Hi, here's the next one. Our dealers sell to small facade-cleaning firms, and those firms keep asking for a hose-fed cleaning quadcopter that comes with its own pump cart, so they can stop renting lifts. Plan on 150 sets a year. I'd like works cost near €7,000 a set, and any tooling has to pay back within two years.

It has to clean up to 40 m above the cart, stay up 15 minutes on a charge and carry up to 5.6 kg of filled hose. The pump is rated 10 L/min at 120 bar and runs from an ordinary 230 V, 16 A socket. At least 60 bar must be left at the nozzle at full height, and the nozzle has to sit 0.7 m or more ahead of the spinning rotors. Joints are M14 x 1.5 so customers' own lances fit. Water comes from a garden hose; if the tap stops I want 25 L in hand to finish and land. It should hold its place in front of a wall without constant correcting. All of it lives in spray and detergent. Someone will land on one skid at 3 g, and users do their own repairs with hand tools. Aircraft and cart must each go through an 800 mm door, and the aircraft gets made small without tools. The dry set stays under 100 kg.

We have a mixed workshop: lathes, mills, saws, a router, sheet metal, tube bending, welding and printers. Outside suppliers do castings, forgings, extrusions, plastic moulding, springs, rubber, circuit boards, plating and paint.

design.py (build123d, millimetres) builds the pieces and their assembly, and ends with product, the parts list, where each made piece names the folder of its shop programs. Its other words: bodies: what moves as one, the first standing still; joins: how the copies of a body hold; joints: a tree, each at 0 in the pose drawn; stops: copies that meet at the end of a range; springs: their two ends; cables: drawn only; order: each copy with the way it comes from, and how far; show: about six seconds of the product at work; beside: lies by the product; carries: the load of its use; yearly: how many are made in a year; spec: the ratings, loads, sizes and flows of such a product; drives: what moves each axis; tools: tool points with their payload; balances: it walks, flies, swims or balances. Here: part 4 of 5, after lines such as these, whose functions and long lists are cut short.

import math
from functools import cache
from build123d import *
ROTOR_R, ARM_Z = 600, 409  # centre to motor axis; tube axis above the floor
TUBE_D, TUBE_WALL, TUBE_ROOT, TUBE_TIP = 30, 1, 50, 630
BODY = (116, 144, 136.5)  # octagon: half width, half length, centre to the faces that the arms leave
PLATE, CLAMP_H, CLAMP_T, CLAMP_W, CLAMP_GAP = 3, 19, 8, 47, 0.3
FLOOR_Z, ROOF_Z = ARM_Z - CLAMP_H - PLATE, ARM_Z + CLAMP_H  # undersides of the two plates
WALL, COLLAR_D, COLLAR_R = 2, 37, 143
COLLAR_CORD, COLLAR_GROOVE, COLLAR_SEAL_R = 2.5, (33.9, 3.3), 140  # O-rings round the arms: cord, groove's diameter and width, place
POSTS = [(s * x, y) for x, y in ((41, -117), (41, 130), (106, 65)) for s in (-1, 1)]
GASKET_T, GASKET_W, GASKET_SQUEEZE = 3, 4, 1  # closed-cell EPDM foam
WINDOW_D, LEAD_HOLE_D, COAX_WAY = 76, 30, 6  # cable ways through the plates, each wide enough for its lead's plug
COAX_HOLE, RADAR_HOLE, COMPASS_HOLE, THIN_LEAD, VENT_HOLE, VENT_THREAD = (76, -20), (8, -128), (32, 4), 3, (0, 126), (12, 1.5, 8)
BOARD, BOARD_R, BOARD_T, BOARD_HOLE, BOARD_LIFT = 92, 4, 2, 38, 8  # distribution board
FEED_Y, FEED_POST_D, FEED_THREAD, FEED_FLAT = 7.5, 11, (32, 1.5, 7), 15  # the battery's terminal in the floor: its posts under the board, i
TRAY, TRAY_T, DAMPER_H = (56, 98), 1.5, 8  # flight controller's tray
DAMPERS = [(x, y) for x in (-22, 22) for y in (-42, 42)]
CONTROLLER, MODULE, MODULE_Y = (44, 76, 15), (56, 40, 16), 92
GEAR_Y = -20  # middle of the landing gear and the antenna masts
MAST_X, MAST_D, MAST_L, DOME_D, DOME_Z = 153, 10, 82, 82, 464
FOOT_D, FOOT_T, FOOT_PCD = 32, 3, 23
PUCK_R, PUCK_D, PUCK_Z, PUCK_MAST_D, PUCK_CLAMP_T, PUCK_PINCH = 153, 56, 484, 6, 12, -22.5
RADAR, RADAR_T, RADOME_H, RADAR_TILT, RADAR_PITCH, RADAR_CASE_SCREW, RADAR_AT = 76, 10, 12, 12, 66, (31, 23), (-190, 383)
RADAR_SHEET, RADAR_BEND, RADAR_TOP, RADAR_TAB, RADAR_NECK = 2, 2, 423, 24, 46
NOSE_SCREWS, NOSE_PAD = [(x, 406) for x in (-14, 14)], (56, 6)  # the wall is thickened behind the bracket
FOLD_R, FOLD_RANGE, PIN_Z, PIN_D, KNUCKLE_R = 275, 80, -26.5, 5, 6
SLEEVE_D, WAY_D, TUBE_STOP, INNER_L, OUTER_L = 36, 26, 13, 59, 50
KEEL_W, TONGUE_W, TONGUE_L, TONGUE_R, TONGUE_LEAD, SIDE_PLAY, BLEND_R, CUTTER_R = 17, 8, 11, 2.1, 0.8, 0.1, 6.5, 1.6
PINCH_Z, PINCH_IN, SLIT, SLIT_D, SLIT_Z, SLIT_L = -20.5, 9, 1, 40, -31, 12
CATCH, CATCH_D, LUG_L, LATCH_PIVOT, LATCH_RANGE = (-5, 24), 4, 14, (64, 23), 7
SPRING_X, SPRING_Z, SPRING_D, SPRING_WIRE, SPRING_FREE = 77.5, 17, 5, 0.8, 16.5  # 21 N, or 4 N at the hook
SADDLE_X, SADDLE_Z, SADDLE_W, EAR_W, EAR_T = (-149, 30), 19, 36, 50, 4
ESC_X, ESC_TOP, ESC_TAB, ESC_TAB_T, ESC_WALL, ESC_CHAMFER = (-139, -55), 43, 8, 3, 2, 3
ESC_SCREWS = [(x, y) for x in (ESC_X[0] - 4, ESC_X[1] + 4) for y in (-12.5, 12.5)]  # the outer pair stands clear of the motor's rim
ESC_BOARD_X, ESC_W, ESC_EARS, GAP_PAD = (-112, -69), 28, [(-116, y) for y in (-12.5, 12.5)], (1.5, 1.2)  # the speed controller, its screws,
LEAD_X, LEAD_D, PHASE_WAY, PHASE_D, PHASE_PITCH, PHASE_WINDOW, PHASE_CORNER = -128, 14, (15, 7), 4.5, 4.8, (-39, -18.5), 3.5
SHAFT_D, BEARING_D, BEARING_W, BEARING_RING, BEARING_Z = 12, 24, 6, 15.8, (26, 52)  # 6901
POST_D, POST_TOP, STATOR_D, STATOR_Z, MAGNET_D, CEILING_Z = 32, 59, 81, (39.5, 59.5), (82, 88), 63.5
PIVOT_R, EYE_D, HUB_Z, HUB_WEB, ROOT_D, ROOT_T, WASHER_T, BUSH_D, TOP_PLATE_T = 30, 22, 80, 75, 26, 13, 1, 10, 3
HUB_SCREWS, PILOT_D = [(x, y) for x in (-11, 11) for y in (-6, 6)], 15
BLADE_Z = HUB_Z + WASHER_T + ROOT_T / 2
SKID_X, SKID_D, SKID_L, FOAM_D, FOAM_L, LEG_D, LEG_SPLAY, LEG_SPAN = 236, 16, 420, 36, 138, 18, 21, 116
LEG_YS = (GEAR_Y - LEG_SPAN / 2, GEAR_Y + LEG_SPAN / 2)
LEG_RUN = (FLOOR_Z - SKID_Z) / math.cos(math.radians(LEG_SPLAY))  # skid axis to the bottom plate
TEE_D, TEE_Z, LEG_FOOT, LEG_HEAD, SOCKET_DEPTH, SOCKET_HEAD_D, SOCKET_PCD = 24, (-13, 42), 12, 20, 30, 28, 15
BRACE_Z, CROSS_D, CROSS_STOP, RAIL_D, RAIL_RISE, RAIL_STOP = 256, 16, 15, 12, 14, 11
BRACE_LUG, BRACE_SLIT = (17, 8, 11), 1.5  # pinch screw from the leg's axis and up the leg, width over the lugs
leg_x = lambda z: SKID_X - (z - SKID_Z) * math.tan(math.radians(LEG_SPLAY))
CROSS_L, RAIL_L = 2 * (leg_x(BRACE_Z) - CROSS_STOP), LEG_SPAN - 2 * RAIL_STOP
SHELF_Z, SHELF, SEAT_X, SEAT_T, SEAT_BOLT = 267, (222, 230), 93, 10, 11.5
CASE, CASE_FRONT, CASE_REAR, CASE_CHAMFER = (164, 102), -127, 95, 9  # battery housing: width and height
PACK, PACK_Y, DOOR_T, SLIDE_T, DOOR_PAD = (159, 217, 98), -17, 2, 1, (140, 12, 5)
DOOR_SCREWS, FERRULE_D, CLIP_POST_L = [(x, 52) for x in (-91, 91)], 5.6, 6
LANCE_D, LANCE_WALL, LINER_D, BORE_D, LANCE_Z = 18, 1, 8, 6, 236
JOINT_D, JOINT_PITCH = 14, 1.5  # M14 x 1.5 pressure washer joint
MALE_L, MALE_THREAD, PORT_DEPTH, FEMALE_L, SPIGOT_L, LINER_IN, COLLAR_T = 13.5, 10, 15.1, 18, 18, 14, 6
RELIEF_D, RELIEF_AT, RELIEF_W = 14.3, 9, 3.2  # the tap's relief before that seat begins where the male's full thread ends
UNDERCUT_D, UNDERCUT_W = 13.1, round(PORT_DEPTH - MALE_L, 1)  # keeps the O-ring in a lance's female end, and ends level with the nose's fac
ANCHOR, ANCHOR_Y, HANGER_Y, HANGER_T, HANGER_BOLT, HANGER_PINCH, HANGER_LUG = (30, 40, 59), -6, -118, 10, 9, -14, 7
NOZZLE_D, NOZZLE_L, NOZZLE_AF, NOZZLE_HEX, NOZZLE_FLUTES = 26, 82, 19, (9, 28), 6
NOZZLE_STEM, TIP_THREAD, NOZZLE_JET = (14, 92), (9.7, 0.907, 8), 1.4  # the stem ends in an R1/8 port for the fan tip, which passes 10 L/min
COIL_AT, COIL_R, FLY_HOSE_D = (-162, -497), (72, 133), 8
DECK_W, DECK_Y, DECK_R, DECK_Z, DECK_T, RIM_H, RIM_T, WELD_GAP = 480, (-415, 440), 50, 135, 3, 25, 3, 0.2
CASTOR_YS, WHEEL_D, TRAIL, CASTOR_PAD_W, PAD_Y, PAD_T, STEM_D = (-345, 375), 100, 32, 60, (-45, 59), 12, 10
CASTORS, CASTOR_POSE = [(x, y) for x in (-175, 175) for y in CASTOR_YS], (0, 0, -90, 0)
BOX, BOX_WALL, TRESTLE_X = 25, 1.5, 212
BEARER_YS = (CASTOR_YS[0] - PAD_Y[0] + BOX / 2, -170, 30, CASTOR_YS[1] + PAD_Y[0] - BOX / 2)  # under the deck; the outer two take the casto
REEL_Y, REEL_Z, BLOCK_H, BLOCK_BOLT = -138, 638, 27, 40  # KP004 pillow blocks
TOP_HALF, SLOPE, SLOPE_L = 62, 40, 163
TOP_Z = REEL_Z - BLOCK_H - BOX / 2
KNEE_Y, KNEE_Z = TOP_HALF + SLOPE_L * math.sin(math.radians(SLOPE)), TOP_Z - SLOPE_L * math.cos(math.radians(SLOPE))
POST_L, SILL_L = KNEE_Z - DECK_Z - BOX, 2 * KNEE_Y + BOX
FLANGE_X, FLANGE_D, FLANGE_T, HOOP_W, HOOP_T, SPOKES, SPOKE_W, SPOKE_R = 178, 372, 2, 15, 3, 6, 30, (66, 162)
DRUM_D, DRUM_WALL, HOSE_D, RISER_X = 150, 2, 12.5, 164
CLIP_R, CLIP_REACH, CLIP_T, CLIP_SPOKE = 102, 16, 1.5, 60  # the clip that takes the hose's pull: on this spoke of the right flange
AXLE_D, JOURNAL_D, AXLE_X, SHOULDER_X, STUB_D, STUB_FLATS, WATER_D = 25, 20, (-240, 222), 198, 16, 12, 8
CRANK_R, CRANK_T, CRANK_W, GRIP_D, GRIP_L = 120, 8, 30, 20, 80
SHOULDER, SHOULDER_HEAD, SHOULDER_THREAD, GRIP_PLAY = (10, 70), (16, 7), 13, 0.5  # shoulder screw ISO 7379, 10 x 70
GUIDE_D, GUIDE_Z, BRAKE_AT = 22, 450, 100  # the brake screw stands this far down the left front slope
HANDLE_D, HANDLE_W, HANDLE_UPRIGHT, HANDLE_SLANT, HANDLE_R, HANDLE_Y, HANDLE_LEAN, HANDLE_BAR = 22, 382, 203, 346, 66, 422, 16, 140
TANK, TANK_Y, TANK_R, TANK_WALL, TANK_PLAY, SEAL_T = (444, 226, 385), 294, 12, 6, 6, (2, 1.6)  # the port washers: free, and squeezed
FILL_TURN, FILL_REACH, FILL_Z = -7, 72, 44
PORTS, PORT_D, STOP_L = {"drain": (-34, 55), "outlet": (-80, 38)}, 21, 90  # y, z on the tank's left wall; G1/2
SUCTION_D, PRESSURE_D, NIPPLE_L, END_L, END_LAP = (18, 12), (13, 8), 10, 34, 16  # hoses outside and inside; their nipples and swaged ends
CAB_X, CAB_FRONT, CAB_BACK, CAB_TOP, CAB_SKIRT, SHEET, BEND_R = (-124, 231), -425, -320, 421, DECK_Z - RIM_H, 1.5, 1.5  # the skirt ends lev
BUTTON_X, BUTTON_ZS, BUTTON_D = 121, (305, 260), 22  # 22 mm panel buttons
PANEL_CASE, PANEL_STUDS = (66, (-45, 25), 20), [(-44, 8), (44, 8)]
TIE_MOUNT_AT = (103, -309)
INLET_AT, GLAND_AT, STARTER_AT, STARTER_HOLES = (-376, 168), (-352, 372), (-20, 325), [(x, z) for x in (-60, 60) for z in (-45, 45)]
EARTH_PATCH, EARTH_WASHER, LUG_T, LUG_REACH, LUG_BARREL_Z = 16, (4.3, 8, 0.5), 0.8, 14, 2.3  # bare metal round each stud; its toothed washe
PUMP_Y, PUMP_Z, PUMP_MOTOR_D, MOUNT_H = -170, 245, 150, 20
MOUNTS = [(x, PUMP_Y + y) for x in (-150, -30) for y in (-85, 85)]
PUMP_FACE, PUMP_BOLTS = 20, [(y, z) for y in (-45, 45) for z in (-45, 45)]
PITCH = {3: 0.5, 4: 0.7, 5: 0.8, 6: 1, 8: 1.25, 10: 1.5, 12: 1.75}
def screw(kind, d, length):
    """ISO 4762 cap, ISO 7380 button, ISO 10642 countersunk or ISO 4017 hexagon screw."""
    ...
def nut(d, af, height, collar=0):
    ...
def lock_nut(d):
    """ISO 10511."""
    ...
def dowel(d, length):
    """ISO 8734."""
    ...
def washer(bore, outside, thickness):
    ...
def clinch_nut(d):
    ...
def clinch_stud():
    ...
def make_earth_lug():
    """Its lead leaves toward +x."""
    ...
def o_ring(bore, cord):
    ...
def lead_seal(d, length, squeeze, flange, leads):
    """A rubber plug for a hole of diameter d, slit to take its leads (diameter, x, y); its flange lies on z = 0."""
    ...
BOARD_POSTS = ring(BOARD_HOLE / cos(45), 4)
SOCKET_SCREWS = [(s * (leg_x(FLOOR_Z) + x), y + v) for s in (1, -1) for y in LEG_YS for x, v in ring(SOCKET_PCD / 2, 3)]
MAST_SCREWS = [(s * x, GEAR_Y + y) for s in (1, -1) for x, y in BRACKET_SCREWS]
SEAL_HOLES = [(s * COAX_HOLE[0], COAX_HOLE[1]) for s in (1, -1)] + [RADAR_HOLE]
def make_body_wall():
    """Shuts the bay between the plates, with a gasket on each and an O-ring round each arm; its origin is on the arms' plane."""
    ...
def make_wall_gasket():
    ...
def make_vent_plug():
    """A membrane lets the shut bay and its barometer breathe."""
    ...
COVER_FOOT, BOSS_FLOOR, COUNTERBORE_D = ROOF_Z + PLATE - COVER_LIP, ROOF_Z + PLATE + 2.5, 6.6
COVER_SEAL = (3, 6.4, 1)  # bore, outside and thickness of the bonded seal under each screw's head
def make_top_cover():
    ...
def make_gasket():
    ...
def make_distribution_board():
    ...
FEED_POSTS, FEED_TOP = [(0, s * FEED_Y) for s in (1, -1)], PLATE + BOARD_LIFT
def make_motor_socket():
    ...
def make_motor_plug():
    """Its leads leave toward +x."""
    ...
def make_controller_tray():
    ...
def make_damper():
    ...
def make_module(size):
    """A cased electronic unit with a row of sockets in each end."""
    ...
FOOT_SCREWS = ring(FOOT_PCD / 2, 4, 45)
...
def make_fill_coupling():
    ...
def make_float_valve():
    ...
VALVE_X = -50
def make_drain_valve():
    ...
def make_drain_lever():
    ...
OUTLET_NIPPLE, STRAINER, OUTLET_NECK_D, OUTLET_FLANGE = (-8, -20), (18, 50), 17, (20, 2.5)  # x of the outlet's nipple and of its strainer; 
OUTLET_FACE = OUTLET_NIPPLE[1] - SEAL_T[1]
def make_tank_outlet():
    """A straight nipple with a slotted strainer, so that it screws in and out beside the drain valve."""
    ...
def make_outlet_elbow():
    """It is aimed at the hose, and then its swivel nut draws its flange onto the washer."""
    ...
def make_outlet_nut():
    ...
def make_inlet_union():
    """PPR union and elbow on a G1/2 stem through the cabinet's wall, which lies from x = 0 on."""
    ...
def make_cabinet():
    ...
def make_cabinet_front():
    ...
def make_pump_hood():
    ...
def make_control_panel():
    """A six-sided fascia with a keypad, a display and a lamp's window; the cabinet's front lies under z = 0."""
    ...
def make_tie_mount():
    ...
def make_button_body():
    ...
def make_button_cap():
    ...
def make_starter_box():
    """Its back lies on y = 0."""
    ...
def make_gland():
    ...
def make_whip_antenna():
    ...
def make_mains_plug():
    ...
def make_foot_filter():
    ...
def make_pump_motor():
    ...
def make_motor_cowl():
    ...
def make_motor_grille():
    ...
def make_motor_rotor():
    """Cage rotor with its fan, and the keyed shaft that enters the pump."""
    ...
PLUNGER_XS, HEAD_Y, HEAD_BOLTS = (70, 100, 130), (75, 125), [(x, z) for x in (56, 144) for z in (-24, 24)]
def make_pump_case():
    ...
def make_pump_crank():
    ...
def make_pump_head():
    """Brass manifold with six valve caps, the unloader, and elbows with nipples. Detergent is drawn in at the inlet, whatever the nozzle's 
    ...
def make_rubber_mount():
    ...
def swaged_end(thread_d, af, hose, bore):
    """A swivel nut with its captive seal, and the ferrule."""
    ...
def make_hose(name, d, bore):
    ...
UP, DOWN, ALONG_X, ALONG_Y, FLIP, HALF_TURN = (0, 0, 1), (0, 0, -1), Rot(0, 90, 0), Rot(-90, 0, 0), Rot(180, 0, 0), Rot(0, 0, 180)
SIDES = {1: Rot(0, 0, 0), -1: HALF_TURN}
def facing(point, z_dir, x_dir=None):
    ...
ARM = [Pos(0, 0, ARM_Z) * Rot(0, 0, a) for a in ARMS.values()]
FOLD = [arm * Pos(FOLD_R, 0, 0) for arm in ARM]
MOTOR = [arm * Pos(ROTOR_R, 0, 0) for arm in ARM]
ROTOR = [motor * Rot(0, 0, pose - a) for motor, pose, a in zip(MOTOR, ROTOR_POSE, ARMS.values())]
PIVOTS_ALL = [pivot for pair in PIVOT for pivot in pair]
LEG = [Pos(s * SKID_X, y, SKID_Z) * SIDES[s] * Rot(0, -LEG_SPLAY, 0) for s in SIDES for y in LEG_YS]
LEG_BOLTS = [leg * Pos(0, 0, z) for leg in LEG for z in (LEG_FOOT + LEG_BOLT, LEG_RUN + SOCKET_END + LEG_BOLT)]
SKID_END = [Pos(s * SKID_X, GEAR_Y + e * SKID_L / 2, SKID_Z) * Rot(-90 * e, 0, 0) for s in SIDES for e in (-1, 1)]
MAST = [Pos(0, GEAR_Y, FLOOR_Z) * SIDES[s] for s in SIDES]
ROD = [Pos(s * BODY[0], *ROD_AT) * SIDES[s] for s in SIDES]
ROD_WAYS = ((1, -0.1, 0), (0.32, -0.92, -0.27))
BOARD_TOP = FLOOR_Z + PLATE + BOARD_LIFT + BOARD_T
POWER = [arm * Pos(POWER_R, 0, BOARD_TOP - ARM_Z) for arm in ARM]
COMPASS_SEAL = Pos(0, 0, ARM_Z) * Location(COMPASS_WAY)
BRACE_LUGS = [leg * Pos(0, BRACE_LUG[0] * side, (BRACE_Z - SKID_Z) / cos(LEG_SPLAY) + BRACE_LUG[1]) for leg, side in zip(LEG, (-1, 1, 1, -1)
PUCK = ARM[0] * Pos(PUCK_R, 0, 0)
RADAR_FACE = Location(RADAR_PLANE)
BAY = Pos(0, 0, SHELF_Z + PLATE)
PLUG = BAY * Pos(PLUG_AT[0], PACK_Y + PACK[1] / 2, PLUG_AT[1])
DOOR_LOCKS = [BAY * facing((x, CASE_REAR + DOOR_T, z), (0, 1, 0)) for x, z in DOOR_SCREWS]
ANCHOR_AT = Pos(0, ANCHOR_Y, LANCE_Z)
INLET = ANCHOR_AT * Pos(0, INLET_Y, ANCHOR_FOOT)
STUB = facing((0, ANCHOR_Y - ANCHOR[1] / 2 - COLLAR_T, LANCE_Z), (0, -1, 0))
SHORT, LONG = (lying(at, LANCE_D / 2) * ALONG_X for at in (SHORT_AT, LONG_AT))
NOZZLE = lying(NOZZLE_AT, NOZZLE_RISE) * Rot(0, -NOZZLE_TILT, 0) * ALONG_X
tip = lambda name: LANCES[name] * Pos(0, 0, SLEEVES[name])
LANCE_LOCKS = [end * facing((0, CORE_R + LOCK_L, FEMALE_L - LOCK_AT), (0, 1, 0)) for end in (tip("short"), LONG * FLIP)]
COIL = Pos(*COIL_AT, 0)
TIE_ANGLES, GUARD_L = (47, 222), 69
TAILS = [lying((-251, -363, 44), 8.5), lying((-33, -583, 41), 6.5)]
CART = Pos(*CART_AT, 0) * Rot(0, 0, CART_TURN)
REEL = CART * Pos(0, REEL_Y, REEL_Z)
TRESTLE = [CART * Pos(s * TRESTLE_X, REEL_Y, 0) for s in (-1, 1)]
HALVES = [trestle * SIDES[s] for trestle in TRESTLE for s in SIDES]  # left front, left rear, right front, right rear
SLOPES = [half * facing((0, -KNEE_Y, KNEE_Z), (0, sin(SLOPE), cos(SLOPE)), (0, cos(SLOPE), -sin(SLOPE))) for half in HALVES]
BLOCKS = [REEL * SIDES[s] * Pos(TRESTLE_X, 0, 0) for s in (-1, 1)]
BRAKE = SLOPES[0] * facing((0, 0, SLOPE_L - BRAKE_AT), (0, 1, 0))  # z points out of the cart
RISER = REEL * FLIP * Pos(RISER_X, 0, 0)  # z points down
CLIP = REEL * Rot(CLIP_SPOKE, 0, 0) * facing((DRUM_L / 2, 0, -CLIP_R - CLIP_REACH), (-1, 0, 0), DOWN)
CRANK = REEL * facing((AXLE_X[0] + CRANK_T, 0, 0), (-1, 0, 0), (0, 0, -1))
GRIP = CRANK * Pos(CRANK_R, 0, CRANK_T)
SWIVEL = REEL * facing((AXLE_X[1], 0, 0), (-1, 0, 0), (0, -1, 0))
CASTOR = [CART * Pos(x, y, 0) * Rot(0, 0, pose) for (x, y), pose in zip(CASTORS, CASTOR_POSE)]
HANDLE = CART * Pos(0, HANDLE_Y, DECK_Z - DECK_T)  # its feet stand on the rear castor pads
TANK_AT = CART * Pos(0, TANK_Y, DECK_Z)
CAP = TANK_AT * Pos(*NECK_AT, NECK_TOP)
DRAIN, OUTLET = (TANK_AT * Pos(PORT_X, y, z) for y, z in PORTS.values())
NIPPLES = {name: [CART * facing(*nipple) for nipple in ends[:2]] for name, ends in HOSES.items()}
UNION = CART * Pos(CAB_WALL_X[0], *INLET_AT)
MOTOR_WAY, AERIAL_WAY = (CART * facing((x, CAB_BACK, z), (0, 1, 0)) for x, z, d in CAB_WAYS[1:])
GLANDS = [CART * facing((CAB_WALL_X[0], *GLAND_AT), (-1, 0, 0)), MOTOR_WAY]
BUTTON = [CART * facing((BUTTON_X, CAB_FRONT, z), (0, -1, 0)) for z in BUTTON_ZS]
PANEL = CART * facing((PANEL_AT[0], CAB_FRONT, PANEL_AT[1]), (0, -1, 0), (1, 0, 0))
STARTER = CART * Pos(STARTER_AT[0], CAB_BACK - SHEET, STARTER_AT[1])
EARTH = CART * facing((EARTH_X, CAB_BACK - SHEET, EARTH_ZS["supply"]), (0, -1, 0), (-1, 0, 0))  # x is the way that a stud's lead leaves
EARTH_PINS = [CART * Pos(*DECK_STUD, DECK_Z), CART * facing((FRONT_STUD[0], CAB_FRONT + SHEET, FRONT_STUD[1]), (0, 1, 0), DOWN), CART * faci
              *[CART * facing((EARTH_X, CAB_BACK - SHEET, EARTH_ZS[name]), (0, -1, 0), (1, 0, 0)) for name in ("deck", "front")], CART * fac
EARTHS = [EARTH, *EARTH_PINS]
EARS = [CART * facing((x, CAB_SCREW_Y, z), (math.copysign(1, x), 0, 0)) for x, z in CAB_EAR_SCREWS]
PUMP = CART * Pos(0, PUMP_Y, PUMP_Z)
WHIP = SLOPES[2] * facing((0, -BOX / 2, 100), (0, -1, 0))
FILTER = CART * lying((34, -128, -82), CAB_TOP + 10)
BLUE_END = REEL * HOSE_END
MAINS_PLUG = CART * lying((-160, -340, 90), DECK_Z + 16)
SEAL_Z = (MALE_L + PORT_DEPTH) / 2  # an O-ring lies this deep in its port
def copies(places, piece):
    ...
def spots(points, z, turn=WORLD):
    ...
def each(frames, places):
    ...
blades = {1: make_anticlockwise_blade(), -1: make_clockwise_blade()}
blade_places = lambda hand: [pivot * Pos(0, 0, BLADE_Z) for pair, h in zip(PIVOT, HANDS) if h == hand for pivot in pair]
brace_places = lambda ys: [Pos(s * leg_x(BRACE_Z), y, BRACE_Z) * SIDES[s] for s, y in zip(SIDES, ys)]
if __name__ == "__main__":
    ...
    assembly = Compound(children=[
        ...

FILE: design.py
        *copies(spots(SEAL_HOLES, FLOOR_Z, FLIP) + [COMPASS_SEAL], lead_seal(LEAD_D, PLATE + 1, 0.75, 2, [(THIN_LEAD, 0, 0)])),  # Lead seal
        Pos(*VENT_HOLE, FLOOR_Z) * FLIP * make_vent_plug(),  # Vent plug-1
        Pos(*VENT_HOLE, FLOOR_Z + PLATE) * nut(VENT_THREAD[0], 15, 3),  # Vent nut-1
        *copies(spots(POSTS, FLOOR_Z + PLATE), nut(3, 5.5, 2 * CLAMP_H)),  # Standoff
        *copies(spots(POSTS, FLOOR_Z, FLIP), screw("button", 3, 8)),  # Standoff screw
        Pos(0, 0, ARM_Z) * make_body_wall(),  # Body wall-1
        *copies([Pos(0, 0, FLOOR_Z + PLATE), Pos(0, 0, ROOF_Z - GASKET_T)], make_wall_gasket()),  # Wall gasket
        *copies(each(ARM, [Pos(COLLAR_SEAL_R, 0, 0) * ALONG_X]), o_ring(TUBE_D, COLLAR_CORD)),  # Collar ring
        Pos(0, 0, ROOF_Z + PLATE) * make_gasket(),  # Gasket-1
        make_top_cover(),  # Top cover-1
        *copies(spots(POSTS, BOSS_FLOOR), washer(*COVER_SEAL)),  # Cover seal
        *copies(spots(POSTS, BOSS_FLOOR + COVER_SEAL[2]), screw("button", 3, 12)),  # Cover screw
        *copies(spots(BOARD_POSTS, FLOOR_Z + PLATE), nut(3, 5.5, BOARD_LIFT)),  # Board spacer
        Pos(0, 0, FLOOR_Z + PLATE + BOARD_LIFT) * Rot(0, 0, 45) * make_distribution_board(),  # Distribution board-1
        *copies(spots(BOARD_POSTS, FLOOR_Z, FLIP) + spots(BOARD_POSTS, BOARD_TOP), screw("button", 3, 6)),  # Board screw
        *copies(POWER, make_motor_socket()),  # Motor socket
        *copies(POWER, make_motor_plug()),  # Motor plug
        *copies(spots(DAMPERS, ROOF_Z + PLATE), make_damper()),  # Damper
        *copies(spots(DAMPERS, ROOF_Z, FLIP) + spots(DAMPERS, ROOF_Z + PLATE + DAMPER_H + TRAY_T), lock_nut(3)),  # Damper nut
        Pos(0, 0, ROOF_Z + PLATE + DAMPER_H) * make_controller_tray(),  # Controller tray-1
        Pos(0, 0, ROOF_Z + PLATE + DAMPER_H + TRAY_T) * make_module(CONTROLLER),  # Flight controller-1
        Pos(0, MODULE_Y, FLOOR_Z + PLATE) * make_module(MODULE),  # Radio link-1
        Pos(0, -MODULE_Y, FLOOR_Z + PLATE) * make_module(MODULE),  # RTK receiver-1
        *copies(each(MAST, [Pos(0, 0, -PLATE)]), make_mast_bracket()),  # Mast bracket
        *copies(each(MAST, [Pos(MAST_X, 0, -PLATE) * FLIP]) + [AERIAL_WAY], snap_bush(COAX_WAY, COAX_WAY - 1.6, PLATE + 2)),  # Coax bush
        *copies(spots(MAST_SCREWS, FLOOR_Z + PLATE), screw("button", 3, 6)),  # Bracket screw
        *copies(each(MAST, [Pos(MAST_X, 0, 0)]), make_mast_foot()),  # Mast foot
        *copies(each(MAST, [Pos(MAST_X + x, y, FOOT_T) for x, y in FOOT_SCREWS]), screw("button", 3, 6)),  # Foot screw
        *copies(each(MAST, [Pos(MAST_X, 0, 2)]), make_mast()),  # Mast
        *copies(each(MAST, [Pos(MAST_X, 0, DOME_Z - FLOOR_Z)]), make_dome_antenna()),  # Dome antenna
        ROD[0] * make_rod_antenna(ROD_WAYS[0]),  # Right rod antenna-1
        ROD[1] * make_rod_antenna(ROD_WAYS[1]),  # Left rod antenna-1
        *copies(each(ROD, [facing((-WALL, 0, 0), (-1, 0, 0))]), nut(6.35, 8, 2)),  # Antenna nut

        PUCK * make_puck_clamp(),  # Puck clamp-1
        PUCK * facing((0, -PUCK_LUG, PUCK_PINCH), (0, -1, 0)) * screw("cap", 3, 12),  # Puck screw-1
        PUCK * Pos(0, 0, PUCK_SOCKET[0]) * make_puck_mast(),  # Puck mast-1
        PUCK * Pos(0, 0, PUCK_Z - ARM_Z) * make_compass_puck(),  # Compass puck-1
        make_radar_bracket(),  # Radar bracket-1
        *copies([facing((x, NOSE_PAD[1] - BODY[1], z), (0, 1, 0)) for x, z in NOSE_SCREWS], screw("button", 3, 12)),  # Nose screw
        *copies([facing((x, -BODY[1] - RADAR_SHEET, z), (0, -1, 0)) for x, z in NOSE_SCREWS], lock_nut(3)),  # Nose nut
        RADAR_FACE * make_radar(),  # Radar-1
        *copies(each([RADAR_FACE], spots(RADAR_SCREWS, RADAR_T)), screw("button", 3, 16)),  # Radar screw
        *copies(each([RADAR_FACE], spots(RADAR_SCREWS, -RADAR_SHEET, FLIP)), lock_nut(3)),  # Radar nut
        *copies(each(ARM, [Pos(TUBE_ROOT, 0, 0) * ALONG_X]), make_inner_tube()),  # Inner tube
        *copies(each(ARM, [facing((TUBE_ROOT, 0, 0), (-1, 0, 0), (0, 1, 0))]), make_tube_seal()),  # Tube seal
        *copies(FOLD, make_inner_socket()),  # Inner socket
        *copies(FOLD, make_outer_socket()),  # Outer socket
        *copies(each(FOLD, [facing((x, -KEEL_W / 2, PINCH_Z), (0, -1, 0)) for x in (PINCH_IN - INNER_L, OUTER_L - PINCH_IN)]), screw("cap", 3, 16)),  # Pinch screw
        *copies(each(FOLD, [Pos(0, -8, PIN_Z) * ALONG_Y]), dowel(PIN_D, 16)),  # Hinge pin
        *copies(each(FOLD, [Pos(CATCH[0], -8, CATCH[1]) * ALONG_Y]), dowel(CATCH_D, 16)),  # Catch pin
        *copies(each(FOLD, [Pos(LATCH_PIVOT[0], -8, LATCH_PIVOT[1]) * ALONG_Y]), dowel(CATCH_D, 16)),  # Latch pin
        *copies(FOLD, make_latch()),  # Latch
        *copies(each(FOLD, [Pos(SPRING_X, 0, SPRING_Z)]), make_latch_spring()),  # Latch spring
        *copies(each(FOLD, [Pos(TUBE_STOP, 0, 0) * ALONG_X]), make_outer_tube()),  # Outer tube
        *copies(MOTOR, make_motor_saddle()),  # Motor saddle
        *copies(each(MOTOR, [Pos(LEAD_X, 0, SADDLE_Z)]), snap_bush(LEAD_D, LEAD_D - 1.2, 4)),  # Lead bush
        *copies(each(MOTOR, [FLIP]), make_motor_cap()),  # Motor cap
        *copies(each(MOTOR, spots(SADDLE_SCREWS, -SADDLE_Z, FLIP)), screw("cap", 3, 40)),  # Saddle screw
        *copies(each(MOTOR, spots(MOTOR_SCREWS, -SADDLE_Z, FLIP)), screw("button", 4, 45)),  # Motor screw
        *copies(MOTOR, make_controller_housing()),  # Controller housing
        *copies(MOTOR, make_speed_controller()),  # Speed controller
        *copies(each(MOTOR, spots(ESC_EARS, SADDLE_Z + ESC_TAB_T)), screw("button", 3, 8)),  # Controller screw
        *copies(MOTOR, make_phase_plug()),  # Phase plug
        *copies(MOTOR, make_gap_pad()),  # Gap pad
        *copies(each(MOTOR, spots(ESC_SCREWS, SADDLE_Z + ESC_TAB_T)), screw("button", 3, 8)),  # Housing screw
        *copies(each(ARM, [Pos(TUBE_TIP, 0, 0)]), make_lamp()),  # Lamp
        *copies(MOTOR, make_motor_base()),  # Motor base
        *copies(MOTOR, make_stator()),  # Stator
        *copies(each(MOTOR, [Pos(0, 0, z) for z in BEARING_Z]), washer(BEARING_RING + 0.6, BEARING_D, BEARING_W)),  # Bearing outer ring
        *copies(each(MOTOR, [Pos(0, 0, z) for z in BEARING_Z]), washer(SHAFT_D, BEARING_RING, BEARING_W)),  # Bearing inner ring
        *copies(each(ROTOR, [Pos(0, 0, BEARING_Z[0] + BEARING_W)]), make_bearing_spacer()),  # Bearing spacer
        *copies(ROTOR, make_motor_bell()),  # Motor bell
        *copies(ROTOR, make_magnet_ring()),  # Magnet ring
        *copies(ROTOR, make_motor_shaft()),  # Motor shaft
        *copies(each(ROTOR, [Pos(0, 0, CEILING_Z - SPACER_L)]), make_bell_spacer()),  # Bell spacer
        *copies(each(ROTOR, [Pos(0, 0, BEARING_Z[0] - RETAINER_T)]), make_retainer()),  # Retainer
        *copies(each(ROTOR, [Pos(0, 0, BEARING_Z[0] - RETAINER_T) * FLIP]), screw("button", 5, 10)),  # Retainer screw
        *copies(ROTOR, make_hub()),  # Hub
        *copies(each(ROTOR, spots(HUB_SCREWS, HUB_WEB)), screw("cap", 3, 10)),  # Hub screw
        *copies(each(PIVOTS_ALL, [Pos(0, 0, BUSH_Z)]), make_pivot_bush()),  # Pivot bush
        *copies(each(PIVOTS_ALL, [Pos(0, 0, HUB_Z), Pos(0, 0, BLADE_Z + ROOT_T / 2)]), make_friction_washer()),  # Friction washer
        *copies(each(PIVOTS_ALL, [Pos(0, 0, BLADE_Z + ROOT_T / 2 + WASHER_T)]), make_disc_spring()),  # Disc spring
        *copies(blade_places(1), blades[1]),  # Anticlockwise blade
        *copies(blade_places(-1), blades[-1]),  # Clockwise blade
        *copies(each(PIVOTS_ALL, [Pos(0, 0, HUB_Z + WASHER_T)]), make_blade_sleeve()),  # Blade sleeve
        *copies(each(ROTOR, [Pos(0, 0, CLAMP_Z)]), make_blade_clamp()),  # Blade clamp
        *copies(each(PIVOTS_ALL, [Pos(0, 0, CLAMP_Z + CLAMP_TOP)]), screw("button", 5, 30)),  # Pivot bolt
        *copies(each(LEG, [Pos(0, 0, LEG_RUN)]), make_leg_socket()),  # Leg socket
        *copies(spots(SOCKET_SCREWS, FLOOR_Z + PLATE), screw("button", 4, 10)),  # Socket screw
        *copies(each(LEG, [Pos(0, 0, LEG_FOOT)]), make_leg()),  # Leg
        *copies(LEG, make_skid_tee()),  # Skid tee
        *copies(each(LEG_BOLTS, [facing((0, -TEE_D / 2, 0), (0, -1, 0))]), screw("cap", 3, 30)),  # Leg screw
        *copies(each(LEG_BOLTS, [facing((0, TEE_D / 2, 0), (0, 1, 0))]), lock_nut(3)),  # Leg nut
        *copies(each(SKID_END[1::2], [Pos(0, 0, -SKID_L)]), make_skid()),  # Skid
        *copies(each(SKID_END, [Pos(0, 0, -FOAM_L)]), make_foam_sleeve()),  # Foam sleeve
        *copies(SKID_END, make_skid_plug()),  # Skid plug
        *copies(brace_places(LEG_YS), make_brace_tee()),  # Brace tee
        *copies(brace_places(LEG_YS[::-1]), make_mirrored_brace_tee()),  # Mirrored brace tee
        *copies(each(BRACE_LUGS, [facing((BRACE_LUG[2] / 2, 0, 0), (1, 0, 0))]), screw("cap", 3, 16)),  # Brace screw
        *copies(each(BRACE_LUGS, [facing((-BRACE_LUG[2] / 2, 0, 0), (-1, 0, 0))]), lock_nut(3)),  # Brace nut
        *copies([Pos(-CROSS_L / 2, y, BRACE_Z) * ALONG_X for y in LEG_YS], make_cross_tube()),  # Cross tube
        *copies([Pos(s * leg_x(BRACE_Z + RAIL_RISE), GEAR_Y - RAIL_L / 2, BRACE_Z + RAIL_RISE) * ALONG_Y for s in SIDES], make_side_rail()),  # Side rail
        *copies(spots(SEATS, BRACE_Z), make_shelf_seat()),  # Shelf seat
        Pos(0, 0, SHELF_Z) * make_battery_shelf(),  # Battery shelf-1
        BAY * make_battery_housing(),  # Battery housing-1
        *copies(spots(SEAT_SCREWS, SHELF_Z + PLATE + SHEET), screw("cap", 3, 10)),  # Seat screw
        BAY * make_battery_slide(),  # Battery slide-1
        BAY * Pos(0, PACK_Y, SLIDE_T) * make_battery(),  # Battery-1
        BAY * Pos(0, CASE_REAR + DOOR_T, 0) * Rot(90, 0, 0) * make_battery_door(),  # Battery door-1
        PLUG * make_battery_plug(),  # Battery plug-1
        *copies([BAY * facing((x, CASE_REAR - SHEET, z), (0, -1, 0)) for x, z in DOOR_SCREWS], clinch_nut(3)),  # Door nut
        *copies(DOOR_LOCKS, make_door_ferrule()),  # Door ferrule
        *copies(DOOR_LOCKS, make_door_screw()),  # Door screw
        BAY * Pos(0, CASE_REAR, 4) * make_door_pad(),  # Door pad-1
        BAY * Pos(DOOR_EDGE, CASE_REAR, 0) * make_edge_trim(),  # Edge trim-1
        ANCHOR_AT * make_hose_anchor(),  # Hose anchor-1
        Pos(0, HANGER_Y, LANCE_Z) * make_lance_hanger(),  # Lance hanger-1
        facing((HANGER_LUG, HANGER_Y, LANCE_Z + HANGER_PINCH), (1, 0, 0)) * screw("cap", 3, 16),  # Stub screw-1
        *copies(spots(LANCE_SCREWS, SHELF_Z + PLATE), screw("sunk", 3, 10)),  # Hanger screw
        *copies([INLET, NOZZLE], make_quick_plug()),  # Quick plug
        STUB * make_stub_sleeve(),  # Stub sleeve-1
        SHORT * make_short_sleeve(),  # Short sleeve-1
        LONG * make_long_sleeve(),  # Long sleeve-1
        STUB * Pos(0, 0, SPIGOT_L - LINER_IN) * make_stub_liner(),  # Stub liner-1
        SHORT * Pos(0, 0, SPIGOT_L - LINER_IN) * make_short_liner(),  # Short liner-1
        LONG * Pos(0, 0, SPIGOT_L - LINER_IN) * make_long_liner(),  # Long liner-1
        *copies([STUB * FLIP, tip("stub"), SHORT * FLIP, tip("long")], make_male_end()),  # Male end
        *copies([tip("short"), LONG * FLIP], make_female_end()),  # Female end
        *copies(LANCE_LOCKS, make_lance_lock()),  # Lance lock
        tip("long") * Pos(0, 0, COLLAR_T) * make_quick_coupler(),  # Quick coupler-1
        *copies([STUB * Pos(0, 0, -COLLAR_T - SEAL_Z), INLET * Pos(0, 0, SEAL_Z), tip("long") * Pos(0, 0, COLLAR_T + SEAL_Z), NOZZLE * Pos(0, 0, SEAL_Z), SWIVEL * Pos(0, 0, SEAL_Z)], o_ring(8, 2)),  # O-ring
        *copies(each([tip("short"), LONG * FLIP], [Pos(0, 0, FEMALE_L - PORT_DEPTH + UNDERCUT_W / 2)]), o_ring(9, 2)),  # Lance ring
        NOZZLE * make_nozzle_body(),  # Nozzle body-1
        NOZZLE * Pos(0, 0, NOZZLE_STEM[1]) * make_fan_tip(),  # Fan tip-1
        NOZZLE * Pos(0, 0, NOZZLE_HEX[1]) * make_nozzle_shroud(),  # Nozzle shroud-1
        COIL * make_flying_hose(),  # Flying hose-1
        *copies([COIL * Rot(0, 0, a) for a in TIE_ANGLES], make_coil_tie()),  # Coil tie
        *copies(TAILS, make_bend_guard(13, GUARD_L, FLY_HOSE_D, GUARD_LAP)),  # Bend guard
        TAILS[0] * Pos(GUARD_L, 0, 0) * make_hose_end(17, 65),  # Hose coupler-1
        TAILS[1] * Pos(GUARD_L, 0, 0) * make_hose_end(13, 40),  # Hose nipple-1
        CART * Pos(0, 0, DECK_Z - DECK_T) * make_deck(),  # Deck-1
        *copies(each([CART], spots(CAB_FEET + HOOD_FEET, DECK_Z - DECK_T, FLIP)), clinch_nut(4)),  # Deck nut
        *copies([CART * Pos(0, DECK_MID, DECK_Z - RIM_H) * SIDES[s] for s in SIDES], make_deck_rim()),  # Deck rim
        *copies([CART * Pos(-BEARER_L / 2, y, DECK_Z - DECK_T - BOX / 2) * ALONG_X for y in BEARER_YS], make_bearer()),  # Bearer
        *copies([CART * Pos(x, y, CASTOR_TOP) * SIDES[1 if y > 0 else -1] for x, y in CASTORS], make_castor_pad()),  # Castor pad
        *copies(CASTOR, make_castor_head()),  # Castor head
        *copies(CASTOR, make_castor_fork()),  # Castor fork
        *copies(each(CASTOR, [Pos(0, TRAIL, WHEEL_D / 2)]), make_castor_wheel()),  # Castor wheel
        *copies(each(TRESTLE, [Pos(0, -SILL_L / 2, DECK_Z + BOX / 2) * ALONG_Y]), make_sill()),  # Sill
        *copies(each(HALVES, [facing((0, -KNEE_Y, DECK_Z + BOX), UP, (0, 1, 0))]), make_post()),  # Post
        *copies(SLOPES, make_slope()),  # Slope
        *copies(each(TRESTLE, [facing((0, -TOP_HALF, TOP_Z), (0, 1, 0), DOWN)]), make_crown()),  # Crown
        *copies(each(HALVES, [Pos(-BOX / 2, -KNEE_Y, GUIDE_Z) * ALONG_X, Pos(0, -BLOCK_BOLT, TOP_Z - BOX / 2)]), make_crush_sleeve()),  # Crush sleeve
        *copies(each(HALVES, [facing((0, -SILL_L / 2, DECK_Z + BOX / 2), (0, -1, 0), (1, 0, 0))]), make_tube_plug()),  # Tube plug
        *copies([TANK_AT * Pos(x, s * (TANK[1] + RIM_T + TANK_PLAY) / 2, 0) for s in (-1, 1) for x in (-STOP_L, STOP_L)]
                + [TANK_AT * Pos(s * (TANK[0] + RIM_T + TANK_PLAY) / 2, STOP_L / 2 + 7, 0) * Rot(0, 0, 90) for s in (-1, 1)], make_tank_stop()),  # Tank stop
        HANDLE * make_handle(),  # Handle-1
        HANDLE * Pos(handle_at(-HANDLE_BAR_L / 2, HANDLE_BAR)) * ALONG_X * make_handle_bar(),  # Handle bar-1
        BRAKE * Pos(0, 0, -BOX / 2) * FLIP * nut(8, 14, 6.5),  # Brake nut-1
        BRAKE * Pos(0, 0, FLANGE_X + FLANGE_T / 2 - TRESTLE_X) * make_brake_screw(),  # Brake screw-1
        CART * Pos(0, REEL_Y - KNEE_Y, GUIDE_Z) * make_guide_bar(),  # Guide bar-1
        *copies([CART * facing((s * (TRESTLE_X + BOX / 2), REEL_Y - KNEE_Y, GUIDE_Z), (s, 0, 0)) for s in (-1, 1)], screw("button", 8, 40)),  # Guide screw
        *copies(BLOCKS, make_pillow_block()),  # Pillow block
        *copies(BLOCKS, make_pillow_ring()),  # Pillow ring
        *copies(each(BLOCKS, [Pos(RING_SCREW_X, 0, JOURNAL_D / 2)]), make_set_screw()),  # Set screw
        *copies(each(BLOCKS, spots([(0, -BLOCK_BOLT), (0, BLOCK_BOLT)], 9 - BLOCK_H)), screw("hex", 8, 45)),  # Block bolt
        *copies(each(BLOCKS, spots([(0, -BLOCK_BOLT), (0, BLOCK_BOLT)], -BLOCK_H - BOX, FLIP)), lock_nut(8)),  # Block nut
        REEL * FLIP * make_reel_shaft(),  # Reel shaft-1
        *copies([REEL * Pos(s * FLANGE_X, 0, 0) * ALONG_X for s in (-1, 1)], make_reel_flange()),  # Reel flange
        *copies([REEL * Pos(s * FLANGE_X - HOOP_W / 2, 0, 0) * ALONG_X for s in (-1, 1)], make_reel_hoop()),  # Reel hoop
        REEL * FLIP * Pos(-DRUM_L / 2, 0, 0) * ALONG_X * make_reel_drum(),  # Reel drum-1
        RISER * make_riser(),  # Riser-1
        *copies(each([RISER], [Pos(0, 0, RISER_TOP), Pos(0, 0, BANJO_TOP - BANJO_WASHER)]), washer(BANJO_D + 0.2, 17, BANJO_WASHER)),  # Banjo washer
        RISER * Pos(0, 0, BANJO_R) * make_banjo(),  # Banjo-1
        RISER * Pos(0, 0, BANJO_TOP) * make_banjo_bolt(),  # Banjo bolt-1
        CLIP * make_hose_clip(),  # Hose clip-1
        CLIP * Pos(0, 0, CLIP_T) * screw("button", 5, 12),  # Clip screw-1
        CLIP * Pos(0, 0, -FLANGE_T) * FLIP * lock_nut(5),  # Clip nut-1
        REEL * make_blue_hose(),  # Blue hose-1
        BLUE_END * make_bend_guard(18, BLUE_GUARD_L, HOSE_D, GUARD_LAP),  # Blue hose guard-1
        BLUE_END * Pos(BLUE_GUARD_L, 0, 0) * make_hose_end(22, 52),  # Blue hose coupler-1
        CRANK * make_crank(),  # Crank-1
        CRANK * Pos(0, 0, CRANK_T) * washer(6.4, 18, 1.6),  # Crank washer-1
        CRANK * Pos(0, 0, CRANK_T + 1.6) * screw("hex", 6, 12),  # Crank screw-1

        GRIP * Pos(0, 0, GRIP_PLAY / 2) * make_crank_grip(),  # Crank grip-1
        GRIP * make_grip_bolt(),  # Grip bolt-1
        SWIVEL * make_swivel_stem(),  # Swivel stem-1
        SWIVEL * make_swivel_body(),  # Swivel body-1
        TANK_AT * make_tank(),  # Tank-1
        *copies([TANK_AT * Pos(-TANK[0] / 2, y, z) for y, z in PORTS.values()], make_tank_boss()),  # Tank boss
        CAP * make_tank_cap(),  # Tank cap-1
        CAP * Rot(0, 0, FILL_TURN) * make_fill_elbow(),  # Fill elbow-1
        CAP * Rot(0, 0, FILL_TURN) * Pos(0, FILL_REACH, FILL_Z) * Rot(0, 0, 90) * make_fill_coupling(),  # Fill coupling-1
        CAP * make_float_valve(),  # Float valve-1
        DRAIN * make_drain_valve(),  # Drain valve-1
        DRAIN * Pos(VALVE_X, 0, 0) * make_drain_lever(),  # Drain lever-1
        OUTLET * make_tank_outlet(),  # Tank outlet-1
        OUTLET * Pos(OUTLET_FACE, 0, 0) * ALONG_X * washer(13, OUTLET_FLANGE[0], SEAL_T[0]),  # Outlet washer-1
        OUTLET * make_outlet_elbow(),  # Outlet elbow-1
        OUTLET * make_outlet_nut(),  # Outlet nut-1
        UNION * make_inlet_union(),  # Inlet union-1
        *copies(each([DRAIN, OUTLET], [ALONG_X]), washer(PORT_D, 32, SEAL_T[0])),  # Port washer
        UNION * Pos(SHEET, 0, 0) * ALONG_X * nut(PORT_D, 30, 6),  # Back nut-1
        CART * make_hose("suction", *SUCTION_D),  # Suction hose-1
        CART * make_hose("feed", *SUCTION_D),  # Feed hose-1
        CART * make_hose("pressure", *PRESSURE_D),  # Pressure hose-1
        *copies(NIPPLES["suction"] + NIPPLES["feed"], swaged_end(PORT_D, 24, *SUCTION_D)),  # Suction end
        *copies(NIPPLES["pressure"], swaged_end(JOINT_D, 17, *PRESSURE_D)),  # Pressure end
        CART * make_cabinet(),  # Cabinet-1
        CART * make_cabinet_front(),  # Cabinet front-1
        CART * make_pump_hood(),  # Pump hood-1
        *copies(each(EARS, [Pos(0, 0, -2 * SHEET) * FLIP]) + each([CART], spots(CAB_FEET, CAB_TOP - 2 * SHEET, FLIP)), clinch_nut(4)),  # Clinch nut
        *copies(EARS + each([CART], spots(CAB_FEET, CAB_TOP) + spots(CAB_FEET + HOOD_FEET, DECK_Z + SHEET)), screw("button", 4, 8)),  # Panel screw
        STARTER * make_starter_box(),  # Starter box-1
        *copies([STARTER * facing((x, SHEET, z), (0, 1, 0)) for x, z in STARTER_HOLES], screw("button", 4, 8)),  # Starter screw
        EARTH * Pos(0, 0, -SHEET) * clinch_stud(),  # Earth stud-1
        *copies([pin * Pos(0, 0, -t) for pin, t in zip(EARTH_PINS, (DECK_T, *[SHEET] * 5))], clinch_stud()),  # Earth pin
        *copies(EARTHS, washer(*EARTH_WASHER)),  # Earth washer
        *copies(each(EARTHS, [Pos(0, 0, EARTH_WASHER[2])]), make_earth_lug()),  # Earth lug
        *copies(each(EARTHS, [Pos(0, 0, EARTH_WASHER[2] + LUG_T)]), lock_nut(4)),  # Earth nut
        PANEL * make_control_panel(),  # Control panel-1
        *copies(each([PANEL], spots(PANEL_STUDS, -SHEET, FLIP)), lock_nut(4)),  # Panel nut
        CART * Pos(*TIE_MOUNT_AT, CAB_TOP) * make_tie_mount(),  # Tie mount-1
        BUTTON[0] * make_button_body(),  # Stop button-1
        BUTTON[0] * make_button_cap(),  # Stop cap-1
        BUTTON[1] * make_button_body(),  # Start button-1
        BUTTON[1] * make_button_cap(),  # Start cap-1
        *copies(each(BUTTON, [Pos(0, 0, -SHEET) * FLIP]), nut(BUTTON_D, 26, 3)),  # Button nut
        *copies(GLANDS, make_gland()),  # Gland
        *copies(each(GLANDS, [Pos(0, 0, -SHEET) * FLIP]), nut(16, 20, 4)),  # Gland nut
        MAINS_PLUG * make_mains_plug(),  # Mains plug-1
        WHIP * make_whip_antenna(),  # Whip antenna-1
        FILTER * make_foot_filter(),  # Foot filter-1
        *copies(each([CART], spots(MOUNTS, DECK_Z)), make_rubber_mount()),  # Rubber mount
        *copies(each([CART], spots(MOUNTS, DECK_Z + MOUNT_H + 8) + spots(MOUNTS, DECK_Z - DECK_T, FLIP)), lock_nut(6)),  # Mount nut
        PUMP * make_pump_motor(),  # Pump motor-1
        PUMP * make_motor_cowl(),  # Motor cowl-1
        PUMP * make_motor_grille(),  # Motor grille-1
        PUMP * make_motor_rotor(),  # Motor rotor-1
        PUMP * make_pump_case(),  # Pump case-1
        PUMP * make_pump_crank(),  # Pump crank-1
        PUMP * make_pump_head(),  # Pump head-1
        *copies([PUMP * facing((x, HEAD_Y[1], z), (0, 1, 0)) for x, z in HEAD_BOLTS], screw("cap", 6, 60)),  # Head bolt
        *copies([PUMP * facing((PUMP_FACE + 8, y, z), (1, 0, 0)) for y, z in PUMP_BOLTS], screw("cap", 8, 20)),  # Pump screw
    ])


# ---------------------------------------------------------------- pieces
def thread(male, d, start, end, pitch=None):
    return {"male": male, "d": d, "pitch": pitch or PITCH[d], "from": list(start), "to": list(end)}


def joint_thread(male, z0, z1):
    return thread(male, JOINT_D, (0, 0, z0), (0, 0, z1), JOINT_PITCH)


def made(material, finish, *names, **more):
    return {name: {"folder": name.lower().replace(" ", "_"), "material": material, "finish": finish, **more} for name in names}


GRADES = {**dict.fromkeys(("ISO4762", "ISO7380", "ISO10642", "ISO4017", "ISO4026"), "stainless steel A2, with threadlocker"), "ISO10511": "stainless steel A2",
          "ORING": "rubber NBR, 90 Shore A"}


def standard(size, *names):
    """Fasteners are stainless, as the whole set stands in the spray; every screw carries a patch of threadlocker."""
    material = GRADES.get(size.split()[0])
    return {name: {"bought": size, **({"material": material, "finish": "black rubber" if "rubber" in material else "stainless steel"} if material else {})} for name in names}


def bought(name, what, material, finish, grams, *threads):
    return {name: {"bought": what, "material": material, "finish": finish, "grams": grams, **({"threads": list(threads)} if threads else {})}}


ALU, STEEL, STAINLESS, ANODISED, POWDER, BLACK = "aluminium 6061-T6", "mild steel S235", "stainless steel 304", "#232327 anodised", "black paint", "black plastic"
CARBON = "aluminium 7075-T6"
BLADE_NYLON = "PA6-GF30"
G_HALF = 1.814  # pitch of G1/2
nipple = lambda d, root, to: thread(True, d, root, Vector(root) + Vector(to) * NIPPLE_L, G_HALF if d == PORT_D else JOINT_PITCH)
G_STEM = thread(True, PORT_D, (0, 0, 0), (18, 0, 0), G_HALF)
CASTOR_UNIT, BLOCK_UNIT, SWIVEL_UNIT = "swivel castor 100 mm with total brake, 80 kg, M10 stem", "pillow block bearing KP004 with set screws", "high-pressure swivel 90 deg, 250 bar, M14"
MOTOR_UNIT, PUMP_UNIT = "induction motor 230 V 2.5 kW 14.3 A 2800 rpm with thermal cut-out", "triplex plunger pump 10 L/min 120 bar with unloader and a detergent dosing valve on its inlet"
HOSE_UNIT, FILL_UNIT, VALVE_UNIT = "high-pressure hose 5 x 8 mm, 25 m, 200 bar, with swaged ends", "G1/2 elbow with garden hose coupling", "PVC ball valve G1/2"
STOP_UNIT, START_UNIT = "push button 22 mm, red, normally closed, 24 V 2 A", "push button 22 mm, green, normally open, 24 V 2 A"
BLUE_UNIT = "high-pressure hose 8 x 12.5 mm, 24 m, 200 bar, with a swaged banjo and quick coupler"
SUCTION_UNIT, PRESSURE_UNIT = "braided EPDM hose 12 x 18 mm, 10 bar, with swaged G1/2 swivel nuts", "wire-braided hose 8 x 13 mm, 200 bar, with swaged M14 x 1.5 swivel nuts"
LOCK_UNIT, SEAL_RUBBER = "captive panel screw M3 with knurled head and clinch ferrule", ("rubber EPDM", "black rubber")
ROTOR_UNIT = "frameless brushless outrunner motor 8120, 36 teeth, 42 magnets, 110 rpm/V, 52 V DC, 3 N m lasting, 2.5 kW peak"
XT60_UNIT = "connector XT60, upright board socket and right-angle plug, 30 A lasting, 60 A peak"
ELBOW_UNIT = "elbow G1/2 with swivel nut and hose nipple"
SMALL_PIN = "hardened dowel pin ISO 8734 4 m6 x 16"
BUTTON_THREAD = thread(True, BUTTON_D, (0, 0, 0), (0, 0, -14), 1)

PIECES = {
    **made("phenolic laminate", "#1b1b1e plastic", "Controller tray"),
    **made(CARBON, ANODISED, "Bottom plate", "Top plate", "Battery shelf", "Inner tube", "Outer tube", "Leg", "Skid", "Cross tube", "Side rail", "Puck mast", "Stub sleeve", "Short sleeve", "Long sleeve"),
    **made(ALU, ANODISED, "Root clamp", "Lower clamp", "Mast bracket", "Mast foot", "Puck clamp", "Inner socket", "Outer socket", "Latch", "Controller housing", "Motor base", "Motor bell",
           "Hub", "Blade clamp", "Leg socket", "Skid tee", "Shelf seat", "Lance hanger"),
    **made(ALU, ANODISED, "Hose anchor", threads=[thread(False, JOINT_D, (0, -ANCHOR[1] / 2, 0), (0, RELIEF_AT - ANCHOR[1] / 2, 0), JOINT_PITCH)]),
    **made("aluminium 6063-T6", ANODISED, "Motor saddle", "Motor cap"),
    **made("aluminium 5052-H32", ANODISED, "Radar bracket", "Battery housing", "Battery door"),
    **made(ALU, "white paint", "Mast"),
    **made("PC-ABS", "#101014 plastic", "Top cover"),
    **made("PA12", "#101014 paint", "Body wall"),
    **made("PA12", "#2a2a30 plastic", "Brace tee", "Mirrored brace tee", "Nozzle shroud"),
    **made(BLADE_NYLON, "#26262b plastic", "Anticlockwise blade", "Clockwise blade"),
    **made("foam", "#202024 rubber", "Gasket", "Wall gasket", "Foam sleeve"),
    **made("FR4", "green", "Distribution board"),
    **made("acetal (POM)", BLACK, "Friction washer"),
    **made("ABS", BLACK, "Battery slide"),
    **made("acetal (POM)", "#e0182d plastic", "Crank grip"),
    **made("stainless steel 303", "stainless steel", "Motor shaft", "Bell spacer", "Bearing spacer", "Retainer", "Pivot bush", "Guide bar"),
    **made(STAINLESS, "stainless steel", "Latch spring", "Stub liner", "Short liner", "Long liner"),
    **made(STAINLESS, "stainless steel", "Male end", threads=[joint_thread(True, COLLAR_T + 2.5, COLLAR_T + MALE_THREAD)]),
    **made("stainless steel 303", "blackened steel", "Female end"),  # another grade than the male end, against galling
    **made(STAINLESS, POWDER, "Reel shaft"),
    **made("brass C360", "brass", "Nozzle body", "Blade sleeve"),
    **made(STEEL, POWDER, "Deck", "Deck rim", "Bearer", "Castor pad", "Sill", "Post", "Slope", "Crown", "Crush sleeve", "Tank stop", "Handle", "Handle bar", "Reel flange", "Reel hoop", "Reel drum"),
    **made(STEEL, "zinc steel", "Crank"),
    **made("steel DC01", "#1d1e24 paint", "Cabinet", "Cabinet front", "Pump hood"),
    **made("HDPE", "#ececf4 plastic", "Tank"),
    **standard("CLINCH M3", "Door nut"), **standard("STANDOFF M3x6", "Clip post"), **standard("ISO10511 M3", "Damper nut", "Leg nut", "Radar nut", "Nose nut", "Brace nut", "Floor clip nut"),
    **standard("ISO7380 M3x6", "Board screw", "Bracket screw", "Foot screw"), **standard("ISO7380 M3x8", "Standoff screw", "Housing screw", "Controller screw", "Wall clip screw"),
    **standard("ISO7380 M3x12", "Cover screw", "Nose screw", "Lower clamp screw"), **standard("ISO7380 M3x16", "Radar screw", "Floor clip screw"), **standard("ISO4762 M3x12", "Puck screw"),
    **standard("ISO4762 M3x16", "Pinch screw", "Brace screw", "Stub screw"), **standard("ISO4762 M3x10", "Hub screw", "Seat screw"), **standard("ISO4762 M3x30", "Leg screw", "Clamp screw"),
    **standard("ISO10642 M3x10", "Hanger screw"), **standard("ISO7380 M4x45", "Motor screw"), **standard("ISO7380 M4x10", "Socket screw"),
    **standard("ISO4762 M5x12", "Feed screw"), **standard("ISO7380 M5x10", "Retainer screw"), **standard("ISO7380 M5x30", "Pivot bolt"), **standard("ISO4762 M3x40", "Saddle screw"),
    **standard("ISO4026 M3x3", "Lance lock"), **standard("ORING 9x2", "Lance ring"), **standard("ORING 30x2.5", "Collar ring"), **standard("ISO7380 M5x12", "Clip screw"), **standard("ISO10511 M5", "Clip nut"),
    **standard("BEARING 6901", "Bearing outer ring", "Bearing inner ring"), **standard("ORING 8x2", "O-ring"), **standard("ISO7380 M8x40", "Guide screw"),
    **standard("ISO4017 M8x45", "Block bolt"), **standard("ISO10511 M8", "Block nut"), **standard("ISO4017 M6x12", "Crank screw"), **standard("CLINCH M4", "Clinch nut", "Deck nut"),
    **standard("ISO7380 M4x8", "Panel screw", "Starter screw"), **standard("STUD M4x10", "Earth stud", "Earth pin"), **standard("ISO10511 M4", "Earth nut", "Panel nut"),
    **standard("ISO10511 M6", "Mount nut"), **standard("ISO4762 M8x20", "Pump screw"), **standard("ISO4762 M6x60", "Head bolt"),
    "Disc spring": {"bought": "disc spring DIN 2093 C 20 x 10.2 x 0.5, 1.15 mm free, 190 N at 0.9 mm", "material": "stainless spring steel 301", "finish": "stainless steel", "flexible": True},
    **bought("Clock pin", "spring pin ISO 8752 3 x 4", "stainless steel A2", "stainless steel", 0.15),
    **bought("Hinge pin", "hardened dowel pin ISO 8734 5 m6 x 16", "stainless steel 420", "stainless steel", 2.4),
    **bought("Catch pin", SMALL_PIN, "stainless steel 420", "stainless steel", 1.5), **bought("Latch pin", SMALL_PIN, "stainless steel 420", "stainless steel", 1.5),
    **bought("Standoff", "hexagon standoff M3 x 38", "aluminium", ANODISED, 2, thread(False, 3, (0, 0, 0), (0, 0, 2 * CLAMP_H))),
    **bought("Board spacer", "hexagon standoff M3 x 8", "brass", "brass", 1.2, thread(False, 3, (0, 0, 0), (0, 0, BOARD_LIFT))),
    **bought("Damper", "rubber bobbin mount 8 x 8 with M3 steel studs", "steel", "black rubber", 2, thread(True, 3, (0, 0, 0), (0, 0, -8)), thread(True, 3, (0, 0, DAMPER_H), (0, 0, DAMPER_H + 6))),
    **bought("Flight controller", "flight controller with IMU, barometer and two redundant supply inputs, 12 V 5 W, and a 5 V outlet for its sensors", "aluminium", "dark grey paint", 90),
    **bought("Radio link", "radio and video link module, 12 V 8 W", "aluminium", ANODISED, 70),
    **bought("RTK receiver", "dual-antenna RTK receiver module, 5 V 2 W", "aluminium", ANODISED, 50),
    **bought("Dome antenna", "GNSS dome antenna 82 mm, with a coaxial lead and a 4 mm MMCX plug", "ASA", "white plastic", 75),
    **bought("Compass puck", "GNSS and compass module 56 mm, 5 V 0.5 W", "ASA", "white plastic", 35),
    **bought("Right rod antenna", "2.4 GHz rod antenna on an SMA bulkhead, straight", "TPE", BLACK, 18, thread(True, 6.35, (0, 0, 0), (-8, 0, 0), 0.7)),
    **bought("Left rod antenna", "2.4 GHz rod antenna on an SMA bulkhead, angled", "TPE", BLACK, 18, thread(True, 6.35, (0, 0, 0), (-8, 0, 0), 0.7)),
    **bought("Antenna nut", "SMA nut 1/4-36", "brass", "brass", 0.5, thread(False, 6.35, (0, 0, 0), (0, 0, 2), 0.7)),
    **bought("Radar", "millimetre-wave ranging radar, 12 V 2.5 W, IP67", "PBT", "#34343c plastic", 95),
    **bought("Speed controller", "potted sensorless ESC, 14S 61 V, 80 A, set to cap its motor at 4,250 rpm, with sealed 3.5 mm bullet sockets", "epoxy", "dark green plastic", 70),
    **bought("Phase plug", "keyed three-pole bullet plug MR60, 30 A lasting, 60 A peak", "PA6", "#e8b400 plastic", 4),
    **bought("Gap pad", "self-adhesive thermal gap pad 1.5 mm, 6 W/m K", "silicone", "grey rubber", 3),
    **bought("Lamp", "LED navigation lamp 30 mm, 12 V 1 W", "PC", "#dfe3ee plastic", 14),
    **bought("Stator", ROTOR_UNIT, "copper and steel", "copper", 460), **bought("Magnet ring", ROTOR_UNIT, "steel", "steel", 130),
    **bought("Lead bush", "nylon cable bush (grommet) for a 14 mm hole", "PA6", BLACK, 0.3), **bought("Coax bush", "nylon cable bush (grommet) for a 6 mm hole", "PA6", BLACK, 0.1),
    **bought("Plate bush", "nylon cable bush (grommet) for a 30 mm hole", "PA6", BLACK, 0.6), **bought("Window bush", "nylon cable bush (grommet) for a 76 mm hole", "PA6", BLACK, 1.5),
    **bought("Tube seal", "slit four-hole sealing grommet for a 28 mm hole", *SEAL_RUBBER, 10), **bought("Feed seal", "flat sealing washer 32 x 42 x 1.5", *SEAL_RUBBER, 1),
    **bought("Feed terminal", "two-pole right-angle bulkhead terminal M32, 100 V 200 A, IP67, with M5 brass posts and crimp contacts for 6 AWG", "PA6", BLACK, 55,
             thread(True, FEED_THREAD[0], (0, 0, 0), (0, 0, FEED_THREAD[2]), FEED_THREAD[1]), *[thread(False, 5, (x, y, FEED_TOP), (x, y, 0)) for x, y in FEED_POSTS]),
    **bought("Feed nut", "lock nut M32 x 1.5", "PA6", BLACK, 2, thread(False, FEED_THREAD[0], (0, 0, 0), (0, 0, FEED_THREAD[2] - PLATE), FEED_THREAD[1])),
    **bought("Feed washer", "conical spring washer DIN 6796 M5, drawn flat", "stainless steel A2", "stainless steel", 0.7),
    **bought("Lead clip", "hinged twin cable clamp for two 8.5 mm leads, rubber-lined", "PA6", BLACK, 3),
    **bought("Edge trim", "self-adhesive U edge trim for 2 mm sheet, 60 long", "PVC", BLACK, 1),
    **bought("Lead seal", "slit sealing grommet for a 14 mm hole and a 3 mm lead", *SEAL_RUBBER, 1),
    **bought("Vent plug", "membrane vent M12 x 1.5 with its seal, IP67", "PA6", BLACK, 2, thread(True, VENT_THREAD[0], (0, 0, 0), (0, 0, -VENT_THREAD[2]), VENT_THREAD[1])),
    **bought("Vent nut", "lock nut M12 x 1.5", "PA6", BLACK, 0.5, thread(False, VENT_THREAD[0], (0, 0, 0), (0, 0, 3), VENT_THREAD[1])),
    **bought("Motor socket", XT60_UNIT, "PA6", "#e8b400 plastic", 3.5), **bought("Motor plug", XT60_UNIT, "PA6", "#e8b400 plastic", 5),
    **bought("Cover seal", "bonded sealing washer M3, 6.4 x 1, with an EPDM lip that keeps it on its screw", "stainless steel A2", "stainless steel", 0.15),
    **bought("Skid plug", "ribbed tube plug 16", "TPE", BLACK, 1.5),
    **bought("Battery", "lithium battery pack 14S 51.8 V 22 Ah with slow 150 A fuse, protection board, thermistor, handle and keyed socket", "PC", "#17171b plastic", 6400),
    **bought("Door ferrule", LOCK_UNIT, "stainless steel A2", "stainless steel", 1.5), **bought("Door screw", LOCK_UNIT, "stainless steel A2", "stainless steel", 3, thread(True, 3, (0, 0, -2), (0, 0, -6))),
    **bought("Door pad", "self-adhesive EPDM foam strip 12 x 5", "foam", "black rubber", 1.5),
    **bought("Battery plug", "anti-spark plug QS10-S, 180 A lasting, 300 A peak", "PA6", BLACK, 50),
    **bought("Quick plug", "1/4 inch quick plug, M14 x 1.5", "stainless steel", "stainless steel", 22, joint_thread(True, 2.5, MALE_THREAD)),
    **bought("Quick coupler", "1/4 inch quick coupler, M14 x 1.5 with a 12 mm O-ring seat", "stainless steel", "stainless steel", 38, joint_thread(False, 0, RELIEF_AT)),
    **bought("Fan tip", "flat-fan nozzle 2505 (25 deg, size 05), R1/8, hardened, 275 bar", "stainless steel 420", "stainless steel", 11, thread(True, TIP_THREAD[0], (0, 0, 0), (0, 0, 1.5 - TIP_THREAD[2]), TIP_THREAD[1])),
    **bought("Flying hose", HOSE_UNIT, "polyamide", "#151518 plastic", 1250), **bought("Bend guard", HOSE_UNIT, "PVC", BLACK, 6),
    **bought("Hose coupler", HOSE_UNIT, "stainless steel", "stainless steel", 55), **bought("Hose nipple", HOSE_UNIT, "stainless steel", "stainless steel", 22),
    **bought("Coil tie", "packing tape", "PP", "#9a9aa8 plastic", 2),
    **bought("Castor head", CASTOR_UNIT, "steel", "zinc steel", 85, thread(True, STEM_D, (0, 0, CASTOR_TOP), (0, 0, STEM_TOP))),
    **bought("Castor fork", CASTOR_UNIT, "steel", "zinc steel", 260), **bought("Castor wheel", CASTOR_UNIT, "PA6", "dark grey plastic", 190),
    **bought("Tube plug", "ribbed plug for square tube 25 x 25", "LDPE", BLACK, 3),
    **bought("Brake nut", "weld nut DIN 929 M8", "mild steel S235", POWDER, 6, thread(False, 8, (0, 0, 0), (0, 0, 6.5))),
    **bought("Brake screw", "spring plunger M8 with wing head and nylon pin, 40 to 70 N over 4 mm", "steel", "zinc steel", 30, thread(True, 8, (0, 0, 3), (0, 0, BRAKE_L))),
    **bought("Pillow block", BLOCK_UNIT, "zinc", "zinc", 150), **bought("Pillow ring", BLOCK_UNIT, "steel", "steel", 50, thread(False, 4, (RING_SCREW_X, 0, JOURNAL_D / 2), (RING_SCREW_X, 0, RING_R))),
    **bought("Set screw", "set screw ISO 4029 M4 x 4", "steel", "blackened steel", 0.3, thread(True, 4, (0, 0, 0.75), (0, 0, 4))),
    **bought("Riser", "hexagon extension M10 x 1 taper to M12 x 1.5, 250 bar, with thread sealant", "stainless steel", "stainless steel", 80,
             thread(True, RISER_THREAD[0], (0, 0, 6.5), (0, 0, AXLE_D / 2), RISER_THREAD[1]), thread(False, BANJO_D, (0, 0, RISER_TOP), (0, 0, RISER_TOP - 12), JOINT_PITCH)),
    **bought("Banjo", BLUE_UNIT, "stainless steel", "stainless steel", 45), **bought("Banjo washer", "sealing washer DIN 7603 12 x 17 x 1.5", "copper", "copper", 1.5),
    **bought("Banjo bolt", "banjo bolt DIN 7643 M12 x 1.5", "stainless steel", "stainless steel", 26, thread(True, BANJO_D, (0, 0, -BANJO_L), (0, 0, 12 - BANJO_L), JOINT_PITCH)),
